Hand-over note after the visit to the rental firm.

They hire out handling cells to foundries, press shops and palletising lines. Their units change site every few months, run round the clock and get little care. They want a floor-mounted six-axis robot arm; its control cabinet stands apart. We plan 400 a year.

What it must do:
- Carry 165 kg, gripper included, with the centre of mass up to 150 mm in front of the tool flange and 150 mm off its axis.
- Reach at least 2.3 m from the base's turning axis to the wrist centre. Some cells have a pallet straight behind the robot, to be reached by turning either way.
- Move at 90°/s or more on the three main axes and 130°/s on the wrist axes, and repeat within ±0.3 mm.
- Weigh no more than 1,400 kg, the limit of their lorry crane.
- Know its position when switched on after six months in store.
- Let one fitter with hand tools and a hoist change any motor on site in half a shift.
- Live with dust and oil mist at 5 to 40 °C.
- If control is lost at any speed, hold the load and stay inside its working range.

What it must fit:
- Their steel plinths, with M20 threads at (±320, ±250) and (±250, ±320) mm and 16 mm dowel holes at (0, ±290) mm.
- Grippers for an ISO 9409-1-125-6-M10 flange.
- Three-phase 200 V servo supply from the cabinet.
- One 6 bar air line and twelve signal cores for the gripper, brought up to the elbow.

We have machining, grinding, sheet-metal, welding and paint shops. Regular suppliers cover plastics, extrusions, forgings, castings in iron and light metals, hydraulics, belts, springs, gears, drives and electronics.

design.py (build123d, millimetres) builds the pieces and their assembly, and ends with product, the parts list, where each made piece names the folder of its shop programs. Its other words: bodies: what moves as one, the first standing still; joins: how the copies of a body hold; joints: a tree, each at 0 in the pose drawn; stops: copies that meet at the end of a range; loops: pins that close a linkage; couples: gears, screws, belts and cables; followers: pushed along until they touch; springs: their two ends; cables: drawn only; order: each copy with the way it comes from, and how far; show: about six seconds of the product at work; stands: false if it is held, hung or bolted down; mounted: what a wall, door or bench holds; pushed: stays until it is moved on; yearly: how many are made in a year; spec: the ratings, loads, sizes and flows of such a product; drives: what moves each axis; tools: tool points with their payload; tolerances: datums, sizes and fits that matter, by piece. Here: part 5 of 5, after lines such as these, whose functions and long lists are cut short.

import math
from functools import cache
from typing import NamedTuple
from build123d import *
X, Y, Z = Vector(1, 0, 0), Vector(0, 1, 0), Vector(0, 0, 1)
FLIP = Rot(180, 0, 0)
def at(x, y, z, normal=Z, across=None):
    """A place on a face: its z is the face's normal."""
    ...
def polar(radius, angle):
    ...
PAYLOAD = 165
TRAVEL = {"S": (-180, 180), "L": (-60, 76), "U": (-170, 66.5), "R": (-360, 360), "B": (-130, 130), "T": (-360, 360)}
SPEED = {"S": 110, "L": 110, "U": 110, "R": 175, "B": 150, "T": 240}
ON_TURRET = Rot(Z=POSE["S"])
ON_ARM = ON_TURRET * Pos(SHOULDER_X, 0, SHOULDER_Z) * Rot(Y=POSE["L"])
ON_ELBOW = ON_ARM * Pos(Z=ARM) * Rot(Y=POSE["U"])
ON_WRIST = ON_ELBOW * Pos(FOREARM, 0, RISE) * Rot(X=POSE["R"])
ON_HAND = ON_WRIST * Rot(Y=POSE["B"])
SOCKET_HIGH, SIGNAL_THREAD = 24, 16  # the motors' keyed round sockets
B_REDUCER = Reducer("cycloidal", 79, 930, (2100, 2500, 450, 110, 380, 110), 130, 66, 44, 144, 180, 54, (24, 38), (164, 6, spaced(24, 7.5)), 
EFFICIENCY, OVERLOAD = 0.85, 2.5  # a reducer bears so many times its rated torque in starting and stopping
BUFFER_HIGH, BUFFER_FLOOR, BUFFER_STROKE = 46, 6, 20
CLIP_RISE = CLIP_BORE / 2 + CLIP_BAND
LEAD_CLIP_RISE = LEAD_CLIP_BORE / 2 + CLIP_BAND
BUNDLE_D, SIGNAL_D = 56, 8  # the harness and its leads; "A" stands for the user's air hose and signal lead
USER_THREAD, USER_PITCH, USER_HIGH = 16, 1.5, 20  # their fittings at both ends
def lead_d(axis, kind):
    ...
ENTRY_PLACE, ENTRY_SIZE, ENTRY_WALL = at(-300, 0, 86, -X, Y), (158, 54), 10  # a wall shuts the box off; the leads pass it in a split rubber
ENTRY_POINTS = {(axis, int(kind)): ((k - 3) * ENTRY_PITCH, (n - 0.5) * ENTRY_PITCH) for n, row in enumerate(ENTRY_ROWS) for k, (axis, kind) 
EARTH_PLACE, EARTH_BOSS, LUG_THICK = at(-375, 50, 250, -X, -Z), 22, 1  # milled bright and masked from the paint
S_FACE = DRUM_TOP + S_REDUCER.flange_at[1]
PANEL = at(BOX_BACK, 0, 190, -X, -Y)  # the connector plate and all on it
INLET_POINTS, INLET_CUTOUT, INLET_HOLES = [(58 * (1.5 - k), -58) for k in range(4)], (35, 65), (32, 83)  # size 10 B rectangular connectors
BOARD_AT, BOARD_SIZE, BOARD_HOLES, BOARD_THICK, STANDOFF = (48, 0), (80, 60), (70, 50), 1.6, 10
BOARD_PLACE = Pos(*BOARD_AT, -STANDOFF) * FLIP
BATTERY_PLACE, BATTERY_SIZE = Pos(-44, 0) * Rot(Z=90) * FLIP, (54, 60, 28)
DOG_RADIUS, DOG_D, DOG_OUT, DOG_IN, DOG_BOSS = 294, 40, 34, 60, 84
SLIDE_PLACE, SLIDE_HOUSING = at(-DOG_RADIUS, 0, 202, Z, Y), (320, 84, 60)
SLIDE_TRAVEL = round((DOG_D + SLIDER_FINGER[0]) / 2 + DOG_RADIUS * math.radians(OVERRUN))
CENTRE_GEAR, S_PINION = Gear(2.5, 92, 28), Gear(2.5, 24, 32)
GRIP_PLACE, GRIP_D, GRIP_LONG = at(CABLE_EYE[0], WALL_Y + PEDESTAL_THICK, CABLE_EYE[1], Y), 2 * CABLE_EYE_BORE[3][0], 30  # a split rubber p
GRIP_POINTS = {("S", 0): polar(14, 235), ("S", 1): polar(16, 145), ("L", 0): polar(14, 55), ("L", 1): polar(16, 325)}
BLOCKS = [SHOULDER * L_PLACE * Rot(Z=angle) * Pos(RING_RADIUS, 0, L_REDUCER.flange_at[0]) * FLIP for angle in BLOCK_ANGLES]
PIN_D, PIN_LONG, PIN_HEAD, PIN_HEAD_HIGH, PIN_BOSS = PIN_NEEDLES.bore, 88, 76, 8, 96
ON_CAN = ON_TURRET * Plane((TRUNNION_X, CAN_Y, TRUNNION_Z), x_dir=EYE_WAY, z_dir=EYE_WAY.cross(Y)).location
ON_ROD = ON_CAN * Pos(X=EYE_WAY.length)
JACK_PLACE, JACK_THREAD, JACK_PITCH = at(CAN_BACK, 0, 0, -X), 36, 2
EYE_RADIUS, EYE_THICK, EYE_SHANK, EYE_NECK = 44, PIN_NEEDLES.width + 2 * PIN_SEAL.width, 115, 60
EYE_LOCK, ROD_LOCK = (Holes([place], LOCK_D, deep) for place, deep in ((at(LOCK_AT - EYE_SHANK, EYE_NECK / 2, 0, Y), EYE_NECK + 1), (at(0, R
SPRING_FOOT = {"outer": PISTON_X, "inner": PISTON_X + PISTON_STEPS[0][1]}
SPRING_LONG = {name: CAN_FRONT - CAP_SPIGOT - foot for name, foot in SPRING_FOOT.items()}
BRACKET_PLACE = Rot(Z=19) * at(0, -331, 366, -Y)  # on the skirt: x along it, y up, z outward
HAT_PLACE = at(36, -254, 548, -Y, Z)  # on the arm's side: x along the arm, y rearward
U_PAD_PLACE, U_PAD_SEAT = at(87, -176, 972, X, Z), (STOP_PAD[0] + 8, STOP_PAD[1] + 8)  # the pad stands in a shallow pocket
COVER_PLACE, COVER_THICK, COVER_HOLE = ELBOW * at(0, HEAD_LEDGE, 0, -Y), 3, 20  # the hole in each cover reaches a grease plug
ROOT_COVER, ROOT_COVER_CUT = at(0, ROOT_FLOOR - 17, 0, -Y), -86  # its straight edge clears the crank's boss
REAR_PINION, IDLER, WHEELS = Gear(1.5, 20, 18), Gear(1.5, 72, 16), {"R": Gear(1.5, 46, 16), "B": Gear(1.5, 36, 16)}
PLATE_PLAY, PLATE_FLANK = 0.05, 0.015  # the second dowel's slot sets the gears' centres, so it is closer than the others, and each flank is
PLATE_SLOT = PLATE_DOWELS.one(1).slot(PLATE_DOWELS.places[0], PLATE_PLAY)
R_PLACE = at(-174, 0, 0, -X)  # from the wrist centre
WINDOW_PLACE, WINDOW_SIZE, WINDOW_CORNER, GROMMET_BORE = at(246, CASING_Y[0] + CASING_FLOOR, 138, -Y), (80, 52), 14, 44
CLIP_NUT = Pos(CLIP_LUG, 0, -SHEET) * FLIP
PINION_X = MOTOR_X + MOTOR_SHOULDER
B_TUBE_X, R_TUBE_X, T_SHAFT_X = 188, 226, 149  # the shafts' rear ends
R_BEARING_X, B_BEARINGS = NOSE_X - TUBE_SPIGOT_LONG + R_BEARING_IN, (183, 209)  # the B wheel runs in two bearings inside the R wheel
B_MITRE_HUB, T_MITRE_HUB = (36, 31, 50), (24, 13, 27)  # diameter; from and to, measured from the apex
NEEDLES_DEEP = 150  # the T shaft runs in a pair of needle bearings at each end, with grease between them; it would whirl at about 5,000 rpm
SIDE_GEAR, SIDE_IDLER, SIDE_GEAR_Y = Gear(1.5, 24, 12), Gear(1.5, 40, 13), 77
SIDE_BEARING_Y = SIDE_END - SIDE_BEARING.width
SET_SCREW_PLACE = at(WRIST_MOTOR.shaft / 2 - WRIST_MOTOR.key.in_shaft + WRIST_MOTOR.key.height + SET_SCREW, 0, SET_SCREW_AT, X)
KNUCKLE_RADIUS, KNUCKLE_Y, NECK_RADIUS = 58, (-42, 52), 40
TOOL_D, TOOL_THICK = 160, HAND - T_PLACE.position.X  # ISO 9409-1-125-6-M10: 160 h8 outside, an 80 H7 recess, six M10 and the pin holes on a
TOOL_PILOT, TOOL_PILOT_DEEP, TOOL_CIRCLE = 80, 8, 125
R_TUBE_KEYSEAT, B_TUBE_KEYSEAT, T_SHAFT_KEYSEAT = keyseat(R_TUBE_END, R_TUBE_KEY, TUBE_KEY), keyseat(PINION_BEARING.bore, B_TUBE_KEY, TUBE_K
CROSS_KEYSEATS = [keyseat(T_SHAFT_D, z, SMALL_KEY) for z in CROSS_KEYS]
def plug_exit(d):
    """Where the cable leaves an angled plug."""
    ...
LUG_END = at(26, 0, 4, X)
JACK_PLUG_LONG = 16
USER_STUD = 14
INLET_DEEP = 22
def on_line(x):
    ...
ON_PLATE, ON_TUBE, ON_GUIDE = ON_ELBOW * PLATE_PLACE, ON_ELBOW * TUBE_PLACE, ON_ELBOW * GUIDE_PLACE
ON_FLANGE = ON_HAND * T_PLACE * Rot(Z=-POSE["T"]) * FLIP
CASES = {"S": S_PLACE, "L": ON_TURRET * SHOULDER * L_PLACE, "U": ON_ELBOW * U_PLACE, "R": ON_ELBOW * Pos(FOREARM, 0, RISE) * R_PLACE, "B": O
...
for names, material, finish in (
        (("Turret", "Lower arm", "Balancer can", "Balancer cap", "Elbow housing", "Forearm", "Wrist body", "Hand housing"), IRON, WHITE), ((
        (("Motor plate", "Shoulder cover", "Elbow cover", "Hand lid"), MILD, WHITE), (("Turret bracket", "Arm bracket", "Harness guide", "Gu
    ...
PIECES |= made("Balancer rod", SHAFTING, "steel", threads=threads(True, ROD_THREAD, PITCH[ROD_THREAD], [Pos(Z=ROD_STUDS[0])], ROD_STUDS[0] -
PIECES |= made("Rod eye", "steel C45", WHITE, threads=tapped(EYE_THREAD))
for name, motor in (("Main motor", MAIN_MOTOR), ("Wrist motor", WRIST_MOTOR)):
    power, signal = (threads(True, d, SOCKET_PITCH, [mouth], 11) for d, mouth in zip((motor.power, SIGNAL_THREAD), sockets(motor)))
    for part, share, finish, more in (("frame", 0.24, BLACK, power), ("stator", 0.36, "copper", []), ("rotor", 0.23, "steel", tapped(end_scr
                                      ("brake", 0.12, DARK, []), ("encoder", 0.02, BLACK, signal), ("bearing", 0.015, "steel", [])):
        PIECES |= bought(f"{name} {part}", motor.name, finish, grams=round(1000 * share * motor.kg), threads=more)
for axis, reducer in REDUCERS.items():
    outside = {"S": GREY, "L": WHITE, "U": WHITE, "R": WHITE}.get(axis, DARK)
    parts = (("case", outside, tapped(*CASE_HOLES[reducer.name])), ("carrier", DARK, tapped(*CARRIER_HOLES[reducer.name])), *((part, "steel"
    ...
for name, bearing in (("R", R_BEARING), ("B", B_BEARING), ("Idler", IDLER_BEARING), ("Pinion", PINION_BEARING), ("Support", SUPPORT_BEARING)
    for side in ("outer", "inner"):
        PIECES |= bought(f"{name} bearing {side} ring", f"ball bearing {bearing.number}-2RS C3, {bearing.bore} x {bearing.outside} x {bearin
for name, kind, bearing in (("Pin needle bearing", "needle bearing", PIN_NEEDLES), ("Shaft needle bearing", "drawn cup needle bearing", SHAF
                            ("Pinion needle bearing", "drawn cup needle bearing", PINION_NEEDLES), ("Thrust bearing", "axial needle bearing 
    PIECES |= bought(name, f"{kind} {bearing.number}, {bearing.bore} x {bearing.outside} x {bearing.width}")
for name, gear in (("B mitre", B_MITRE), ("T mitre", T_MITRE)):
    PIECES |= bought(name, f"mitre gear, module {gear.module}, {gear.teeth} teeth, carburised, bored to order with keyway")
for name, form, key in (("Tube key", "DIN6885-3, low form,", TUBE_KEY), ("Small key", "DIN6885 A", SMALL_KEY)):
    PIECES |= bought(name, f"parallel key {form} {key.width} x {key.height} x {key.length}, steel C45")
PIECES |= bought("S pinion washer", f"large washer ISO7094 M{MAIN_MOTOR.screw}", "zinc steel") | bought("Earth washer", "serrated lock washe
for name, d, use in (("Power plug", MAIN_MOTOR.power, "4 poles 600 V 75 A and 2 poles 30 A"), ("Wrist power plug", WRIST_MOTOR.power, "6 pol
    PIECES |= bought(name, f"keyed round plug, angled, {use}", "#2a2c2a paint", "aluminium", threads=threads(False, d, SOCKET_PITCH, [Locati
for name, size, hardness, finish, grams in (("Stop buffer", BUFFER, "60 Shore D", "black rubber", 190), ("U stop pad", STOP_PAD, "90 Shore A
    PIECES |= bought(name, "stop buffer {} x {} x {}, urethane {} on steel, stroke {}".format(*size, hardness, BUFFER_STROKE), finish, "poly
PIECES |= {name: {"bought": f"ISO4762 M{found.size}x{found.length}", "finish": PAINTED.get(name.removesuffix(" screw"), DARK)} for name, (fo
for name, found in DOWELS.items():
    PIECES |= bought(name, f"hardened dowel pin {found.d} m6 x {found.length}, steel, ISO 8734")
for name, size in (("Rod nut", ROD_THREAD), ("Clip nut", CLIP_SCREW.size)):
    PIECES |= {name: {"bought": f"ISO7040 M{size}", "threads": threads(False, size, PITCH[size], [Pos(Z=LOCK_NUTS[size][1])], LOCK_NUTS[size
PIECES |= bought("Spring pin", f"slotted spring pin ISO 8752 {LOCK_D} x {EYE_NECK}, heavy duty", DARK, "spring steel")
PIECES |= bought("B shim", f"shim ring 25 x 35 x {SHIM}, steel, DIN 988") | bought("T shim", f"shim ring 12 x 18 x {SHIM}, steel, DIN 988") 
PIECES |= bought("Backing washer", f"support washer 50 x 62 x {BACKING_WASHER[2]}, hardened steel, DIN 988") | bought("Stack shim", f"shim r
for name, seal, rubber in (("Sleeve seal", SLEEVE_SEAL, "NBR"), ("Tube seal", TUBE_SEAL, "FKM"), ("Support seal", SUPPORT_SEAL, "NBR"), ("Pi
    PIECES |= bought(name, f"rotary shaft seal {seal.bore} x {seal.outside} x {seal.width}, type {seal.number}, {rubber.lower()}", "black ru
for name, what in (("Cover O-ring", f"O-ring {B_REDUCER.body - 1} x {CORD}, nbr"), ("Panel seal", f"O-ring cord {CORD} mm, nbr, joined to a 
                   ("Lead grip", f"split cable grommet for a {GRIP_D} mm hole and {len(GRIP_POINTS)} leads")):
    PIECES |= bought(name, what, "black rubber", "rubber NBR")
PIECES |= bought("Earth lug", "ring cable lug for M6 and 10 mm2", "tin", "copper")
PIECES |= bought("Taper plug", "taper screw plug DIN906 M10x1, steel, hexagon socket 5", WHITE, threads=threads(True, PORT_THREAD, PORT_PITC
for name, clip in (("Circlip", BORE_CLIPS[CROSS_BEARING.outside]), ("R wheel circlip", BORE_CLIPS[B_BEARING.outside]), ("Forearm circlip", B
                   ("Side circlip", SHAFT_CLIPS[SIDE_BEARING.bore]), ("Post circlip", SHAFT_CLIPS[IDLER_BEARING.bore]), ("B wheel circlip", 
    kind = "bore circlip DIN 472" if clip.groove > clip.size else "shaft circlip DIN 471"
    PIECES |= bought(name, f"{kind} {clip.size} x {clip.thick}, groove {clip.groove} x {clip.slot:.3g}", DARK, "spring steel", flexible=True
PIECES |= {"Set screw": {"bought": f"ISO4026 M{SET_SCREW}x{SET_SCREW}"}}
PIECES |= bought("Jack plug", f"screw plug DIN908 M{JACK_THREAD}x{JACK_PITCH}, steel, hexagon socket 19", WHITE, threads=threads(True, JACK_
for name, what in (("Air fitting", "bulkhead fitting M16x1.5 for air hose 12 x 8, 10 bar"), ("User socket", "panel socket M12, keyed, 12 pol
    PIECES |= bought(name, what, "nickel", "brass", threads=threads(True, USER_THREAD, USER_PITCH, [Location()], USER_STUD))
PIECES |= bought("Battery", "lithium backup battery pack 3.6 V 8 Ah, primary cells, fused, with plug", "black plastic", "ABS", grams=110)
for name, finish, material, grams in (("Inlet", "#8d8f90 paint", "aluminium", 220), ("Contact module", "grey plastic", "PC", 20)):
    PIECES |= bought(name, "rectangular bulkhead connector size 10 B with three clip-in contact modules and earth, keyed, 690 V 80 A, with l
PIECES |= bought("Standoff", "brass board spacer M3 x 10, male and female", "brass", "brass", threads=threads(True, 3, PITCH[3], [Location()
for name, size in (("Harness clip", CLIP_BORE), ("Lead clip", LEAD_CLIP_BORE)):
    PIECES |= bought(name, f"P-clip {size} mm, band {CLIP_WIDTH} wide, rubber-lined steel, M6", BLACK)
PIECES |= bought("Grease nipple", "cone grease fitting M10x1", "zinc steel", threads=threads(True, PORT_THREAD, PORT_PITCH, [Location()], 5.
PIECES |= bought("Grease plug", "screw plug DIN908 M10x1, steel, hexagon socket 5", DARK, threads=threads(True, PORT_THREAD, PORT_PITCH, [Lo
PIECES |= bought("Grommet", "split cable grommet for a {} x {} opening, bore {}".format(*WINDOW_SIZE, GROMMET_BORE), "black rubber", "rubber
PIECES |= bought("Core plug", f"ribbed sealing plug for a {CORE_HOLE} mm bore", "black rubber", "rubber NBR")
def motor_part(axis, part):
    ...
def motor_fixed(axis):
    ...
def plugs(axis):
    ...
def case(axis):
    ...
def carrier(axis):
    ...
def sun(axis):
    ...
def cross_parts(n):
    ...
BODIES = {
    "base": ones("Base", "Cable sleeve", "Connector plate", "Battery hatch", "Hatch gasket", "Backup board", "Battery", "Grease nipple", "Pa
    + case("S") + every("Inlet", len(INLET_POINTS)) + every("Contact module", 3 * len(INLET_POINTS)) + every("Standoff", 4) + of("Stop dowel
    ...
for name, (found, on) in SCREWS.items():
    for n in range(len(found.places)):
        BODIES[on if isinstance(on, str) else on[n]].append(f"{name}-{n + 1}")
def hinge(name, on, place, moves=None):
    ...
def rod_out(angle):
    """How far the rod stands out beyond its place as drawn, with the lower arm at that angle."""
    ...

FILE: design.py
ACROSS, ALONG = at(0, 0, 0, Y), at(0, 0, 0, X)
# The ranges are the controller's. At both ends of S, L and U a buffer is met half a degree further on.
JOINTS = [hinge("S", "base", Pos(Z=S_FACE), "turret"), hinge("L", "turret", ON_ARM * ACROSS, "lower arm"), hinge("U", "lower arm", ON_ELBOW * ACROSS, "elbow"),
          hinge("R", "elbow", ON_WRIST * R_PLACE * FLIP, "wrist"), hinge("B", "wrist", ON_HAND * ACROSS, "hand"), hinge("T", "hand", ON_FLANGE, "flange"),
          {"name": "S stop", "type": "slide", "on": "base", "moves": "S stop", "at": xyz(SLIDE_PLACE), "axis": xyz(way(SLIDE_PLACE * ALONG)), "range": [-SLIDE_TRAVEL, SLIDE_TRAVEL]},
          hinge("can", "turret", ON_CAN * ACROSS),
          {"name": "rod", "type": "slide", "on": "can", "moves": "rod", "at": xyz(ON_CAP), "axis": xyz(way(ON_CAP)), "range": [round(rod_out(0) - 1), round(rod_out(TRAVEL["L"][1]) + 1)]},
          hinge("S centre gear", "turret", Pos(Z=S_FACE)), hinge("S rotor", "turret", FRAMES["S"]), hinge("L rotor", "turret", FRAMES["L"]), hinge("U rotor", "elbow", FRAMES["U"]),
          hinge("R shaft", "elbow", on_line(R_BEARING_X)), hinge("R idler", "elbow", IDLERS["R"]), hinge("R rotor", "elbow", PINIONS["R"]),
          hinge("B input", "hand", ON_WRIST * at(0, KNUCKLE_Y[0], 0, Y)), hinge("B shaft", "wrist", CENTRE * Pos(Z=B_MITRE_HUB[2]) * FLIP), hinge("B idler", "elbow", IDLERS["B"]), hinge("B rotor", "elbow", PINIONS["B"]),
          hinge("T input", "hand", CASES["T"] * FLIP), hinge("second cross shaft", "hand", CROSS_2), hinge("side idler", "hand", ON_SIDE * Pos(Z=SIDE_BEARING_Y)),
          hinge("first cross shaft", "hand", CROSS_1), hinge("T rotor", "elbow", on_line(PINION_X))]


def couple(follows, drive, ratio, *between):
    return {"follows": follows, "drive": drive, "ratio": ratio, "between": list(between)}


def through_idler(axis, n):
    return [couple(f"{axis} idler", f"{axis} shaft", -WHEELS[axis].teeth / IDLER.teeth, f"Idler-{n}", f"{axis} wheel-1"),
            couple(f"{axis} rotor", f"{axis} idler", -IDLER.teeth / REAR_PINION.teeth, f"{axis} pinion-1", f"Idler-{n}")]


def reduced(axis, follows, sign):
    return couple(follows, axis, sign * REDUCERS[axis].ratio, sun(axis), f"{axis} reducer carrier-1") | {"unit": True}


# The wrist is a differential: to hold B and T still, the B motor turns with R, and the T motor with R and B.
COUPLES = [reduced("S", "S centre gear", 1), couple("S rotor", "S centre gear", -CENTRE_GEAR.teeth / S_PINION.teeth, "S pinion-1", sun("S")),
           reduced("L", "L rotor", 1), reduced("U", "U rotor", -1),
           reduced("R", "R shaft", 1), *through_idler("R", 1),
           reduced("B", "B input", -1), couple("B shaft", "B input", 1 / B_REDUCER.ratio - 1, "B mitre-1", "B mitre-2"), *through_idler("B", 2),
           reduced("T", "T input", 1), couple("second cross shaft", "T input", -1, "T mitre-3", "T mitre-4"),
           couple("side idler", "second cross shaft", -SIDE_GEAR.teeth / SIDE_IDLER.teeth, "Side idler-1", "Side gear-2"),
           couple("first cross shaft", "side idler", -SIDE_IDLER.teeth / SIDE_GEAR.teeth, "Side gear-1", "Side idler-1"), couple("T rotor", "first cross shaft", 1, "T mitre-1", "T mitre-2")]
FIRST_STAGES = {"S": CENTRE_GEAR.teeth / S_PINION.teeth} | {axis: wheel.teeth / REAR_PINION.teeth for axis, wheel in WHEELS.items()}
RATIOS = {axis: reducer.ratio * FIRST_STAGES.get(axis, 1) for axis, reducer in REDUCERS.items()}
# Each amplifier is set to what its motor gives or its reducer bears, whichever is less.
DRIVES = [{"joint": axis, "by": [motor_part(axis, "stator"), motor_part(axis, "rotor")], "rated": round(min(motor.rated * RATIOS[axis] * EFFICIENCY, REDUCERS[axis].rated)),
           "peak": round(min(motor.peak * RATIOS[axis] * EFFICIENCY, OVERLOAD * REDUCERS[axis].rated)), "speed": SPEED[axis], "brake": True} | {"B": {"with": "R"}, "T": {"with": "B"}}.get(axis, {}) for axis, motor in MOTORS.items()]

PRESSED = {"Base-1": ones("Cable sleeve", "Entry seal") + of("Stop dowel", 5, 6), "Turret-1": ones("Sleeve seal", "Stop dog", "Lead grip"), "Lower arm-1": every("Core plug", 2), "Balancer can-1": every("Pin needle bearing", 2) + every("Pin seal", 2),
           "Balancer cap-1": every("Rod bush", 2), "Rod eye-1": of("Pin needle bearing", 3) + of("Pin seal", 3, 4) + ones("Spring pin"), "Elbow housing-1": every("Plate dowel", 2) + ones("Forearm dowel", "Grommet") + every("Pinion needle bearing", 2),
           "Forearm-1": ones("R bearing outer ring", "Tube seal"), sun("B"): of("B mitre", 2), sun("T"): of("T mitre", 4),
           "R tube-1": ones("R wheel", "R bearing inner ring", "B tube seal"), "R wheel-1": every("B bearing outer ring", 2), "B wheel-1": every("B bearing inner ring", 2),
           "B tube-1": ones("B mitre") + every("Pinion bearing inner ring", 2) + every("Shaft needle bearing", 4) + every("T shaft seal", 2), "T shaft-1": ones("T mitre"),
           "Wrist body-1": ones("Support bearing outer ring", "Support seal") + every("Pinion bearing outer ring", 2), "Support bearing inner ring-1": ones("Cartridge"),
           "Hand housing-1": ones("Side pin"), "Side idler-1": ones("Side bearing outer ring")}
for n in (1, 2):
    PRESSED[f"Cross shaft-{n}"] = [name for name in cross_parts(n)[1:] if "key" not in name and "shim" not in name]
    PRESSED[f"Cartridge-{n}"] = of("Cross bearing outer ring", 2 * n - 1, 2 * n)
    PRESSED[f"Stop block-{n}"] = of("Stop dowel", 2 * n - 1, 2 * n)
    PRESSED[f"Idler-{n}"] = of("Idler bearing outer ring", 2 * n - 1, 2 * n)
PRESSED |= {f"{axis} reducer carrier-1": ones(f"{axis} dowel") for axis in REDUCERS}
# Flat joints round the grease rooms (motors, carriers, forearm, motor plate and hand lid) are sealed with liquid gasket; it and the grease are not drawn
JOINS = [[name, seat, "press"] for seat, names in PRESSED.items() for name in names] + [["Guide roof-1", "Harness guide-1", "weld"]]
TOLERANCES = {"Motor plate": {"features": [{"at": xyz(PLATE_SLOT.place * Pos(0, side * PLATE_SLOT.width / 2, -PLATE_SLOT.depth / 2)), "place": PLATE_FLANK} for side in (-1, 1)]}}

# ---------------------------------------------------------------- the product: order of assembly


def put(names, place=None, travel=0):
    """Copies that come down a place's z."""
    return {"put": [names] if isinstance(names, str) else names} | ({"from": xyz(way(place)), "travel": travel} if travel else {})


def tighten(name, first=1, last=None):
    found = SCREWS[name][0]
    return put(of(name, *range(first, (last or len(found.places)) + 1)), found.places[first - 1], found.length + 5)


def group(name, *steps):
    return {"group": name, "steps": list(steps)}


def whole_motor(axis):
    return motor_fixed(axis) + [motor_part(axis, "rotor")]


def whole_reducer(axis):
    return case(axis) + carrier(axis) + [sun(axis)]


def dowelled(axis, *steps):
    """A reducer takes its dowel on the bench, over one of the carrier's posts, which an anvil backs between two planets."""
    return group(f"{axis} reducer", put(whole_reducer(axis)), put(f"{axis} dowel-1", CASES[axis] * FLIP, 20), *steps)


def rings(name, n=1):
    return [f"{name} bearing {side} ring-{n}" for side in ("outer", "inner")]


def cartridge_steps(n):
    shaft, (near, far) = CROSSES[n - 1], (2 * n - 1, 2 * n)
    return [group(f"cross shaft {n}", put(f"Cross shaft-{n}"), put(rings("Cross", near), shaft * FLIP, 30), put(rings("Cross", far), shaft, 35)),
            group(f"cartridge {n}", put(f"Cartridge-{n}"), put(f"@cross shaft {n}", shaft, 70), put(f"Circlip-{n}", shaft, 25), put(f"T shim-{n}", shaft * FLIP, 20),
                  *(put(f"Small key-{2 * n + k}", shaft * seat, 8) for k, seat in enumerate(CROSS_KEYSEATS)), put(f"Side gear-{n}", shaft, 20), put(f"T mitre-{n + 1}", shaft * FLIP, 20)),
            put(f"@cartridge {n}", shaft, 90)]


def idler_steps(n):
    return [group(f"idler {n}", put(f"Idler-{n}"), put(rings("Idler", 2 * n - 1), REAR, 15), put(rings("Idler", 2 * n), FRONT, 15)),
            put(f"Idler post-{n}", FRONT, 10), put(f"Post screw-{n}", FRONT, 105), put(f"@idler {n}", FRONT, 45), put(f"Post circlip-{n}", FRONT, 10)]


def buffer_steps(*numbers):
    return [step for n in numbers for step in (put(f"Stop buffer-{n}", BUFFERS[n - 1], 10), tighten("Buffer screw", n, n) | {"travel": BUFFER_HIGH + 20})]


def block_steps(n):
    block = ON_TURRET * BLOCKS[n - 1]
    return [group(f"stop block {n}", put(f"Stop block-{n}"), put(of("Stop dowel", 2 * n - 1, 2 * n), block * FLIP, 20)), put(f"@stop block {n}", block, 20)]


def inlet_steps():
    modules = every("Contact module", 3 * len(INLET_POINTS))
    return [put(every("Inlet", len(INLET_POINTS)), PANEL, INLET_DEEP + 5), *(put(modules[k::3], PANEL * FLIP, INLET_DEEP + 5) for k in range(3))]


def fitting_steps(n):
    return [put(f"{name}-{n}", places[n - 1], USER_STUD + 5) for name, places in zip(("Air fitting", "User socket"), FITTINGS)]


def clip_steps(*numbers):
    return [step for n in numbers for step in (put(f"Harness clip-{n}", CLIPS[n - 1], 10), tighten("Clip screw", n, n), put(f"Clip nut-{n}", CLIPS[n - 1] * CLIP_NUT, 10))]


FRONT, REAR, UP = on_line(0), on_line(0) * FLIP, Location()
ORDER = [
    put("Base-1"), put("Cable sleeve-1", UP, 100), put("Entry seal-1", PANEL, 20), put("Earth lug-1", PANEL, 10), put("Earth washer-1", PANEL, 10), tighten("Earth screw"),
    put(whole_reducer("S"), UP, 260), tighten("S case screw"), put("S dowel-1", UP, 20),
    group("slider", put("Stop slider-1"), *buffer_steps(4, 5)), put("@slider", UP, 20), put(of("Stop dowel", 5, 6), UP, 20), put("Stop housing-1", UP, 100), tighten("S stop screw"),
    group("turret", put("Turret-1"), put("Stop dog-1", UP * FLIP, DOG_IN + 5), put("Lead grip-1", ON_TURRET * GRIP_PLACE, GRIP_LONG + 5)),
    put("@turret", UP, 110), tighten("S carrier screw"), put("Sleeve seal-1", UP, 35), put("Lead clip-1", UP, 10), tighten("Lead clip screw"),
    group("S drive", put(whole_motor("S")), put("S pinion-1", PINIONS["S"], 80), put("S pinion washer-1", PINIONS["S"], 20), tighten("S pinion screw")), put("@S drive", UP, 110), tighten("S motor screw"),
    dowelled("L"), put("@L reducer", CASES["L"] * FLIP, 90), tighten("L case screw"), *block_steps(1), *block_steps(2), tighten("L stop screw"),
    # The L and U sun shafts are screwed to their motors on the bench, and go in and out with them; here each comes with its reducer
    put(whole_motor("L"), FRAMES["L"], 90), tighten("L motor screw"), tighten("Input screw", 1, 1),
    group("lower arm", put("Lower arm-1"), *(put(f"Core plug-{n}", CORE_PLUGS[n - 1], 15) for n in (1, 2)), *buffer_steps(1, 2, 3), put("U stop pad-1", ON_ARM * U_PAD_PLACE, 20), tighten("U pad screw") | {"travel": BUFFER_HIGH + 20}),
    put("@lower arm", CASES["L"] * FLIP, 90), tighten("L carrier screw") | {"travel": 240},
    group("cap", put("Balancer cap-1"), put("Rod bush-1", ON_CAP * FLIP, 45), put("Rod bush-2", ON_CAP, 45)),
    group("eye", put("Rod eye-1"), put("Pin needle bearing-3", ON_ROD * ACROSS, 40), *(put(f"Pin seal-{n}", PIN_MOUTHS[n - 1], 10) for n in (3, 4))),
    group("spring pack", put("Balancer rod-1"), put("Piston-1", ON_PISTON * FLIP, 75), put("Rod nut-1", ON_PISTON * FLIP, 45),
          put("Inner spring-1", ON_PISTON, 590), put("Outer spring-1", ON_PISTON, 590), put("@cap", ON_CAP, 190), put("@eye", ON_CAP, 40), put("Spring pin-1", ON_EYE * EYE_LOCK.places[0], EYE_NECK + 5)),
    group("balancer", put("Balancer can-1"), *(put(f"{name}-{n}", mouth, 40) for n, mouth in enumerate(TRUNNIONS, 1) for name in ("Pin washer", "Pin needle bearing", "Pin seal")),
          put("Jack plug-1", ON_CAN * JACK_PLACE, JACK_PLUG_LONG + 5), put("@spring pack", ON_CAP, 560), tighten("Cap screw")),
    put("@balancer", ON_CAP * FLIP, 720), *(step for n, pin in enumerate(PINS) for step in (put(f"Balancer pin-{n + 1}", pin, PIN_LONG + 5), tighten("Pin screw", 4 * n + 1, 4 * n + 4))),
    group("wheels", put("R wheel-1"), put(rings("B", 2), REAR, 45), put("Wheel spacer-1", REAR, 35), put(rings("B"), REAR, 20), put("R wheel circlip-1", REAR, 10), put("B wheel-1", REAR, 50), put("B wheel circlip-1", FRONT, 45)),
    group("R tube", put("R tube-1"), put(rings("R"), REAR, 55), put("B tube seal-1", FRONT, 10)),
    group("forearm", put("Forearm-1"), put("@R tube", REAR, 700), put("Forearm circlip-1", REAR, 35), put("Tube key-1", on_line(R_TUBE_X) * R_TUBE_KEYSEAT, 8), put("@wheels", REAR, 40), put("Tube seal-1", FRONT, 140)),
    group("shafts", put("B tube-1"), *(put(f"Shaft needle bearing-{n}", end, NEEDLES_DEEP + 5) for n, end in ((2, REAR), (1, REAR), (3, FRONT), (4, FRONT))), put("T shaft seal-1", REAR, 10), put("T shaft seal-2", FRONT, 10),
          put(rings("Pinion", 2), FRONT, 170), put("Inner spacer-1", FRONT, 150), put("Bearing spacer-1", FRONT, 150), put(rings("Pinion"), FRONT, 60),
          put("Backing washer-1", FRONT, 50), put("B shim-1", FRONT, 45), put("Tube key-2", on_line(B_TUBE_X) * B_TUBE_KEYSEAT, 8), put("B mitre-1", FRONT, 45),
          group("T shaft", put("T shaft-1"), put("Small key-1", on_line(T_SHAFT_X) * T_SHAFT_KEYSEAT, 8), put("T mitre-1", FRONT, 20), put("Thrust bearing-1", REAR, 1060)),
          put("@T shaft", FRONT, 1060), put("T shim-3", REAR, 45), put("T shaft circlip-1", REAR, 45)),
    group("wrist", put("Wrist body-1"), put(rings("Support"), ON_WRIST * ACROSS, 30), put("Support seal-1", ON_WRIST * ACROSS, 15),
          put("@shafts", REAR, 170), put("Stack shim-1", REAR, 930), put("R dowel-1", REAR, 15),
          put(whole_reducer("R"), REAR, 930), tighten("R carrier screw")),
    group("plate", put("Motor plate-1"), *idler_steps(2), *idler_steps(1)),
    *(group(f"{axis} drive", put(whole_motor(axis)), put(f"{axis} pinion-1", FRONT, 40), put(f"Rear pinion screw-{n}", FRONT, 90)) for n, axis in enumerate("RB", 1)),
    group("T drive", put(whole_motor("T")), put("Coupling-1", FRONT, 40), put("Set screw-1", on_line(PINION_X) * SET_SCREW_PLACE, 10)),
    dowelled("U"),

    group("B reducer", put(whole_reducer("B")), put("B mitre-2", ON_WRIST * ACROSS, 30)),
    dowelled("T", put("T mitre-4", CASES["T"], 20)),
    group("wrist cover", put("Wrist cover-1"), put("Cover O-ring-1", CASES["B"] * FLIP, 30)),
    group("side idler", put("Side idler-1"), put(rings("Side"), ON_SIDE, 15)),
    group("outlet", put("Outlet bracket-1"), *fitting_steps(2)),
    group("upper arm", put("Elbow housing-1"), put(every("Pinion needle bearing", 2), REAR, 15), put("@U reducer", CASES["U"] * FLIP, 80), tighten("U case screw"),
          put("Forearm dowel-1", FRONT, 15), put("@forearm", FRONT, 190), tighten("Forearm screw"), put("@wrist", FRONT, 900), tighten("R case screw", 1, 6), tighten("R case screw", 7),
          put(every("Plate dowel", 2), REAR, 15), put("@plate", REAR, 90), tighten("Plate screw"), *(put(f"@{axis} drive", REAR, 125) for axis in "RBT"), tighten("Wrist motor screw"),
          put("Hand housing-1", ON_HAND * ALONG, 200), put("B dowel-1", CASES["B"], 40), put("@B reducer", CASES["B"], 70), tighten("B carrier screw"), tighten("B case screw"),
          put("@wrist cover", CASES["B"], 40), tighten("Wrist cover screw"), put("Side pin-1", ON_SIDE, 35), *cartridge_steps(1), *cartridge_steps(2), tighten("Cartridge screw"),
          put("@side idler", ON_SIDE, 20), put("Side circlip-1", ON_SIDE, 10), put("Hand lid-1", CROSS_1, 10), tighten("Lid screw"),
          put("@T reducer", ON_FLANGE, 80), tighten("T case screw"), put("Tool flange-1", ON_FLANGE, 15), tighten("Flange screw"),
          put(whole_motor("U"), FRAMES["U"], 210), tighten("U motor screw"), tighten("Input screw", 2, 2), put("@outlet", ON_OUTLET, 20), tighten("Outlet screw")),
    put("@upper arm", CASES["U"], 110), tighten("U carrier screw"),
    *(put(f"Grease nipple-{n}", port, 10) for n, port in enumerate(NIPPLES, 1)), *(put(f"Grease plug-{n}", port, 12) for n, port in enumerate(OUTLETS, 1)),
    *(put(f"Taper plug-{n}", port, 10) for n, port in enumerate(FLUSH_PLUGS, 1)),
    {"put": ones("Shoulder cover"), "path": [xyz(95 * way(ON_ARM * ROOT_COVER)), xyz(165 * way(ON_ARM * Rot(Y=160))), xyz(150 * way(ON_ARM * ROOT_COVER))]}, tighten("Shoulder cover screw"),
    put("Elbow cover-1", ON_ARM * COVER_PLACE, 25), tighten("Elbow cover screw"),
    group("turret bracket", put("Turret bracket-1"), *clip_steps(1, 2, 3)), put("@turret bracket", ON_TURRET * BRACKET_PLACE, 20), tighten("Turret bracket screw"),
    group("arm bracket", put("Arm bracket-1"), *clip_steps(4, 5)), put("@arm bracket", ON_ARM * HAT_PLACE, 20), tighten("Arm bracket screw"),
    put("Grommet-1", ON_ELBOW * WINDOW_PLACE, 40), group("guide", put("Harness guide-1"), put("Guide roof-1", ON_GUIDE, 20), *clip_steps(6)), put("@guide", ON_GUIDE * ACROSS * FLIP, 20), tighten("Guide screw"),
    *(put(name, place, 15) for axis, places in PLUGS.items() for name, place in zip(plugs(axis), places)),
    group("panel", put("Connector plate-1"), *inlet_steps(), tighten("Inlet screw"), *fitting_steps(1)),
    put("Panel seal-1", PANEL, 10), put("@panel", PANEL, 50), tighten("Panel screw"),
    group("hatch", put("Battery hatch-1"), put(every("Standoff", 4), PANEL * FLIP, 10), put("Backup board-1", PANEL * FLIP, 10), tighten("Board screw"), put("Battery-1", PANEL * FLIP, 10), tighten("Battery screw")),
    put("Hatch gasket-1", PANEL, 10), put("@hatch", PANEL, 50), tighten("Hatch screw")]

# ---------------------------------------------------------------- the product: harness

# The breaker, the amplifiers, the brake contactor and the stop circuit are in the cabinet, which is left out; its four cables end at the inlets in the base.
# Rails:
#   motors    3 x 200 V from one amplifier an axis, which limits its current: 30 A rated and 75 A peak on S and L (first inlet) and U (second), 11 A and 30 A on R, B and T (third)
#   brakes    24 V DC, 1 A each on S, L and U, 0.5 A each on R, B and T, from the brake contactor; second inlet
#   encoders  5 V DC, 0.2 A each, with a serial pair to each amplifier; fourth inlet
#   backup    3.6 V, 0.1 mA, from the fused battery through the backup board into the fourth inlet's encoder cores; the board's spare socket takes the fresh battery before the old one is pulled
#   user      twelve cores for the gripper's 24 V and signals, 1.5 A each, and an air hose 12 x 8 for 6 bar, from the connector plate to the bracket on the elbow
#   earth     through each inlet to its housing and the plate, by a 10 mm2 lead to the base's own screw, and in each power lead to its motor's frame and link
# Each motor has one power lead (three phases, earth and the brake's pair, for 90 C: 10 mm2 on S, L and U, 2.5 mm2 on R, B and T) and one shielded
# encoder lead, each with its own keyed plug. A stop button opens the cabinet's motor and brake contactors, and the brakes' springs close.
# The leads rise through the S reducer's sleeve. Those of U, R, B and T and the user's go on in one sleeved bundle along the lower arm; none passes the R axis.
# The loom is made and tested on the bench, with its motor plugs and contact modules on. The modules, 34 over their corners, go down the S sleeve one after another and
# clip into the inlets; the plugs pass the elbow's window. The entry seal, the grip, the grommet, the clips and the bundle's sleeve are split, and close round the leads.

FRAME_OF = {"base": Location(), "turret": ON_TURRET, "lower arm": ON_ARM, "elbow": ON_ELBOW}


class Station(NamedTuple):
    """A point that leads pass side by side. spread scales the bundle there, sideways and in height."""

    body: str
    at: Vector
    heading: Vector
    spread: tuple = (1, 1)


def route(body, *rows):
    frame = FRAME_OF[body]
    return [Station(body, (frame * Pos(*row[0])).position, ((frame * Pos(*row[1])).position - frame.position).normalized(), *row[2:]) for row in rows]


def passing(body, place):
    return [Station(body, place.position, way(place))]


def clipped(body, n):
    return passing(body, CLIPS[n - 1] * at(0, 0, CLIP_RISE, Y))


def cable(d, finish, stations):
    return {"d": d, "finish": finish, "through": [[s.body, xyz(s.at), xyz(s.heading)] for s in stations]}


def beside(stations, radius, angle):
    """One lead's own stations, at its place in the bundle; the bundle doesn't twist."""
    offset, out = Vector(0, *polar(radius, angle)), []
    for before, here in zip([stations[0], *stations], stations):
        normal = before.heading.cross(here.heading)
        if normal.length > 1e-6:
            offset = offset.rotate(Axis((0, 0, 0), normal), before.heading.get_angle(here.heading))
        wide, high = here.spread
        out.append(here._replace(at=here.at + Vector(wide * offset.X, wide * offset.Y, high * offset.Z)))
    return out


IN_BASE = route("base", ((-200, 0, 76), (1, 0, -0.2)), ((-84, 0, 34), X), ((0, 0, 126), Z)) + route("turret", ((0, 0, 372), Z))
TO_CLIPS = (route("turret", ((-55, 4, 431), (-1, -0.05, 0.1))) + passing("turret", ON_LEAD_CLIP * at(0, 0, LEAD_CLIP_RISE, -Y))
            + route("turret", ((-154, -146, 398), (0.1, -1, 0), (2.1, 0.4)), ((-156, -236, 409), (-0.55, -1, 0.15), (1.5, 0.7)), ((-204, -326, 434), (0.15, -1, 0.35))))
LOOP = route("turret", ((222, -296, 466), (1, -0.05, 0.06)), ((388, -320, 645), (0, -0.08, 1)), ((330, -326, 822), (-0.62, 0, 0.78))) + route("lower arm", ((24, -318, 388), (-0.25, 0, 1)))
SLACK = route("lower arm", ((-100, -315, 835), (-0.55, 0, 0.83)), ((-186, -315, 1030), Z), ((-10, -312, 1232), (1, 0, 0.2)))
BUNDLE = [*passing("turret", CLIPS[0] * at(0, -20, CLIP_RISE, Y)), *clipped("turret", 3), *LOOP, *clipped("lower arm", 4), *clipped("lower arm", 5), *SLACK, *passing("elbow", CLIPS[5] * at(0, 16, CLIP_RISE, Y))]
INTO_ELBOW = route("elbow", ((232, -236, 166), (0.35, 1, -0.2))) + [s for z in (40, -10, -110) for s in passing("elbow", ON_ELBOW * WINDOW_PLACE * Pos(Z=z) * FLIP)]
UNDER_GEARS = route("elbow", ((224, 124, 60), (-0.65, 0.4, -0.65)), ((120, 170, 52), (-1, 0.4, 0)))
UPPER = IN_BASE + TO_CLIPS + BUNDLE + INTO_ELBOW


def gripped(axis, kind):
    return [s for z in (-GRIP_LONG, 0) for s in passing("turret", ON_TURRET * GRIP_PLACE * Pos(*GRIP_POINTS[axis, kind], z))]


# each lead: its place in the bundle, the way that it shares, and its own way to its plug
LEADS = {("S", 0): (24.8, 60, IN_BASE, gripped("S", 0) + route("turret", ((88, 260, 490), (-0.2, 0.7, 0.7)))),
         ("S", 1): (26, 18, IN_BASE, gripped("S", 1) + route("turret", ((72, 205, 520), (-0.2, 0.3, 1)))),
         ("L", 0): (24.8, 228, IN_BASE, gripped("L", 0) + route("turret", ((112, 245, 470), (0.3, 0.8, 0.5)))),
         ("L", 1): (26, 186, IN_BASE, gripped("L", 1) + route("turret", ((130, 270, 470), (0.5, 0.7, 0.5)))),
         ("U", 0): (0, 0, UPPER, route("elbow", ((218, 128, 60), (-0.5, 0.3, -0.85)), ((122, 165, -66), (-0.5, 0, -0.86)), ((10, 165, -158), (-1, 0, -0.35)), ((-74, 160, -158), (-1, -0.2, 0.6)))),
         ("U", 1): (13, 78, UPPER, route("elbow", ((218, 140, 62), (-0.5, 0.3, -0.85)), ((124, 180, -62), (-0.5, 0, -0.86)), ((52, 178, -116), (-1, 0, 0.1)), ((-48, 160, -78), (-1, -0.3, 0.55)))),
         ("R", 0): (15, 120, UPPER + UNDER_GEARS, route("elbow", ((36, 250, 170), (-0.25, 0.15, 1)))),
         ("R", 1): (13, 42, UPPER + UNDER_GEARS, route("elbow", ((-60, 200, 75), (-1, 0.1, 0.4)), ((-128, 214, 200), Z))),
         ("B", 0): (15, 168, UPPER + UNDER_GEARS, route("elbow", ((20, 232, 66), (-1, 0.55, 0.4)))),
         ("B", 1): (13, 210, UPPER + UNDER_GEARS, route("elbow", ((-30, 200, 84), (-1, 0.2, 0.5)))),
         ("T", 0): (15, 288, UPPER + UNDER_GEARS, route("elbow", ((62, 226, 150), Z), ((62, 222, 335), (0, -0.1, 1)), ((66, 160, 396), -Y), ((70, 62, 388), (-0.25, -1, -0.3)))),
         ("T", 1): (13, 246, UPPER + UNDER_GEARS, route("elbow", ((-20, 110, 100), (-1, -0.5, 0.2)), ((-82, 68, 180), Z), ((-80, 68, 280), Z))),
         ("A", 0): (15, 0, UPPER, []),
         ("A", 1): (17, 324, UPPER, [])}
POWER_PINS = {"S": (0, 0), "L": (0, 2), "U": (1, 0), "R": (2, 0), "B": (2, 1), "T": (2, 2)}  # inlet and module; the encoders share those of the fourth in pairs


def lead_ends(axis, kind):
    """Where a lead starts in the base, and where it ends."""
    if axis == "A":
        start, end = (place * Pos(Z=USER_HIGH) for place in FITTINGS[kind])
        return passing("base", start), passing("elbow", end * FLIP)
    n, (inlet, module) = "SLURBT".index(axis), POWER_PINS[axis]
    start = MODULES[3][n // 2] * Pos(X=16 * (n % 2) - 8) if kind else MODULES[inlet][module]
    return passing("base", start), passing("turret" if axis in "SL" else "elbow", PLUGS[axis][kind] * plug_exit((MOTORS[axis].power, SIGNAL_THREAD)[kind]) * FLIP)


CABLES = [cable(BUNDLE_D, "black rubber", BUNDLE[:2]), cable(BUNDLE_D, "#c9c6d2 plastic", BUNDLE[1:])]
for (axis, kind), (radius, angle, shared, own) in LEADS.items():
    start, end = lead_ends(axis, kind)
    entry = [s for z in (3, -ENTRY_WALL - 3) for s in passing("base", ENTRY_PLACE * Pos(*ENTRY_POINTS[axis, kind], z) * FLIP)]
    CABLES.append(cable(lead_d(axis, kind), "black rubber", start + entry + beside(shared, radius, angle) + own + end))
SOCKET_POINTS = {"battery": (-26, 12), "out": (26, 0)}  # on the backup board
ON_BOARD = {name: ON_HATCH * BOARD_PLACE * Pos(*point, BOARD_THICK + 7) for name, point in SOCKET_POINTS.items()}
HATCH_LOOP = route("base", ((-408, -74, 305), Z), ((-388, -74, 340), X), ((-376, -88, 300), -Z), ((-392, -94, 200), (-0.3, 0, -1)))  # lets the hatch be drawn out and laid down
CABLES += [cable(3, "black rubber", passing("base", ON_HATCH * BATTERY_PLACE * Pos(Z=BATTERY_SIZE[2])) + passing("base", ON_BOARD["battery"] * FLIP)),
           cable(4, "black rubber", passing("base", ON_BOARD["out"]) + HATCH_LOOP + passing("base", INSERTS[3] * Pos(0, 27) * FLIP)),
           cable(6, "#b8c020 plastic", passing("base", EARTH_PLACE * LUG_END) + passing("base", INSERTS[1] * Pos(0, 27) * FLIP))]

SHOW = [{"move": {"S": 45, "L": 70, "U": 25, "B": -45}, "seconds": 1.5}, {"move": {"R": 90, "T": 180}, "seconds": 1}, {"move": {"L": 20, "U": 0, "B": 20, "R": 0}, "seconds": 1},
        {"move": {"S": -135, "L": 65, "U": 30, "B": -50, "T": -180}, "seconds": 2}, {"move": dict.fromkeys(TRAVEL, 0), "seconds": 1.5}]

product = {
    "name": "Six-axis handling robot, 165 kg",
    "yearly": 400,
    "pieces": PIECES,
    "bodies": BODIES,
    "joins": JOINS,
    "joints": JOINTS,
    "loops": [{"between": ["rod", "lower arm"], "at": xyz(ON_ROD), "axis": xyz(way(ON_ROD * ACROSS))}],
    "couples": COUPLES,
    "followers": [{"joint": "S stop", "between": ["Stop slider-1", "Stop dog-1"], "pushed": True}],
    "stops": [{"joint": "S stop", "at": side * SLIDE_TRAVEL, "between": [f"Stop buffer-{n}", "Stop housing-1"]} for side, n in ((1, 4), (-1, 5))],
    "springs": [{"copy": f"{name.title()} spring-1", "from": ["rod", xyz(ON_CAN * Pos(X=foot))], "to": ["can", xyz(ON_CAN * Pos(X=foot + SPRING_LONG[name]))]} for name, foot in SPRING_FOOT.items()],
    "drives": DRIVES,
    "tools": [{"on": "Tool flange-1", "at": xyz(ON_FLANGE * Pos(Z=TOOL_THICK)), "payload_kg": PAYLOAD}],
    "cables": CABLES,
    "tolerances": TOLERANCES,
    "order": ORDER,
    "show": SHOW,
    "stands": False,
    "mounted": ["Base-1"],
    "spec": {"grams": 1250000, "volts": 200, "mates": [["Tool flange-1", f"PCD {TOOL_CIRCLE}"]]}}
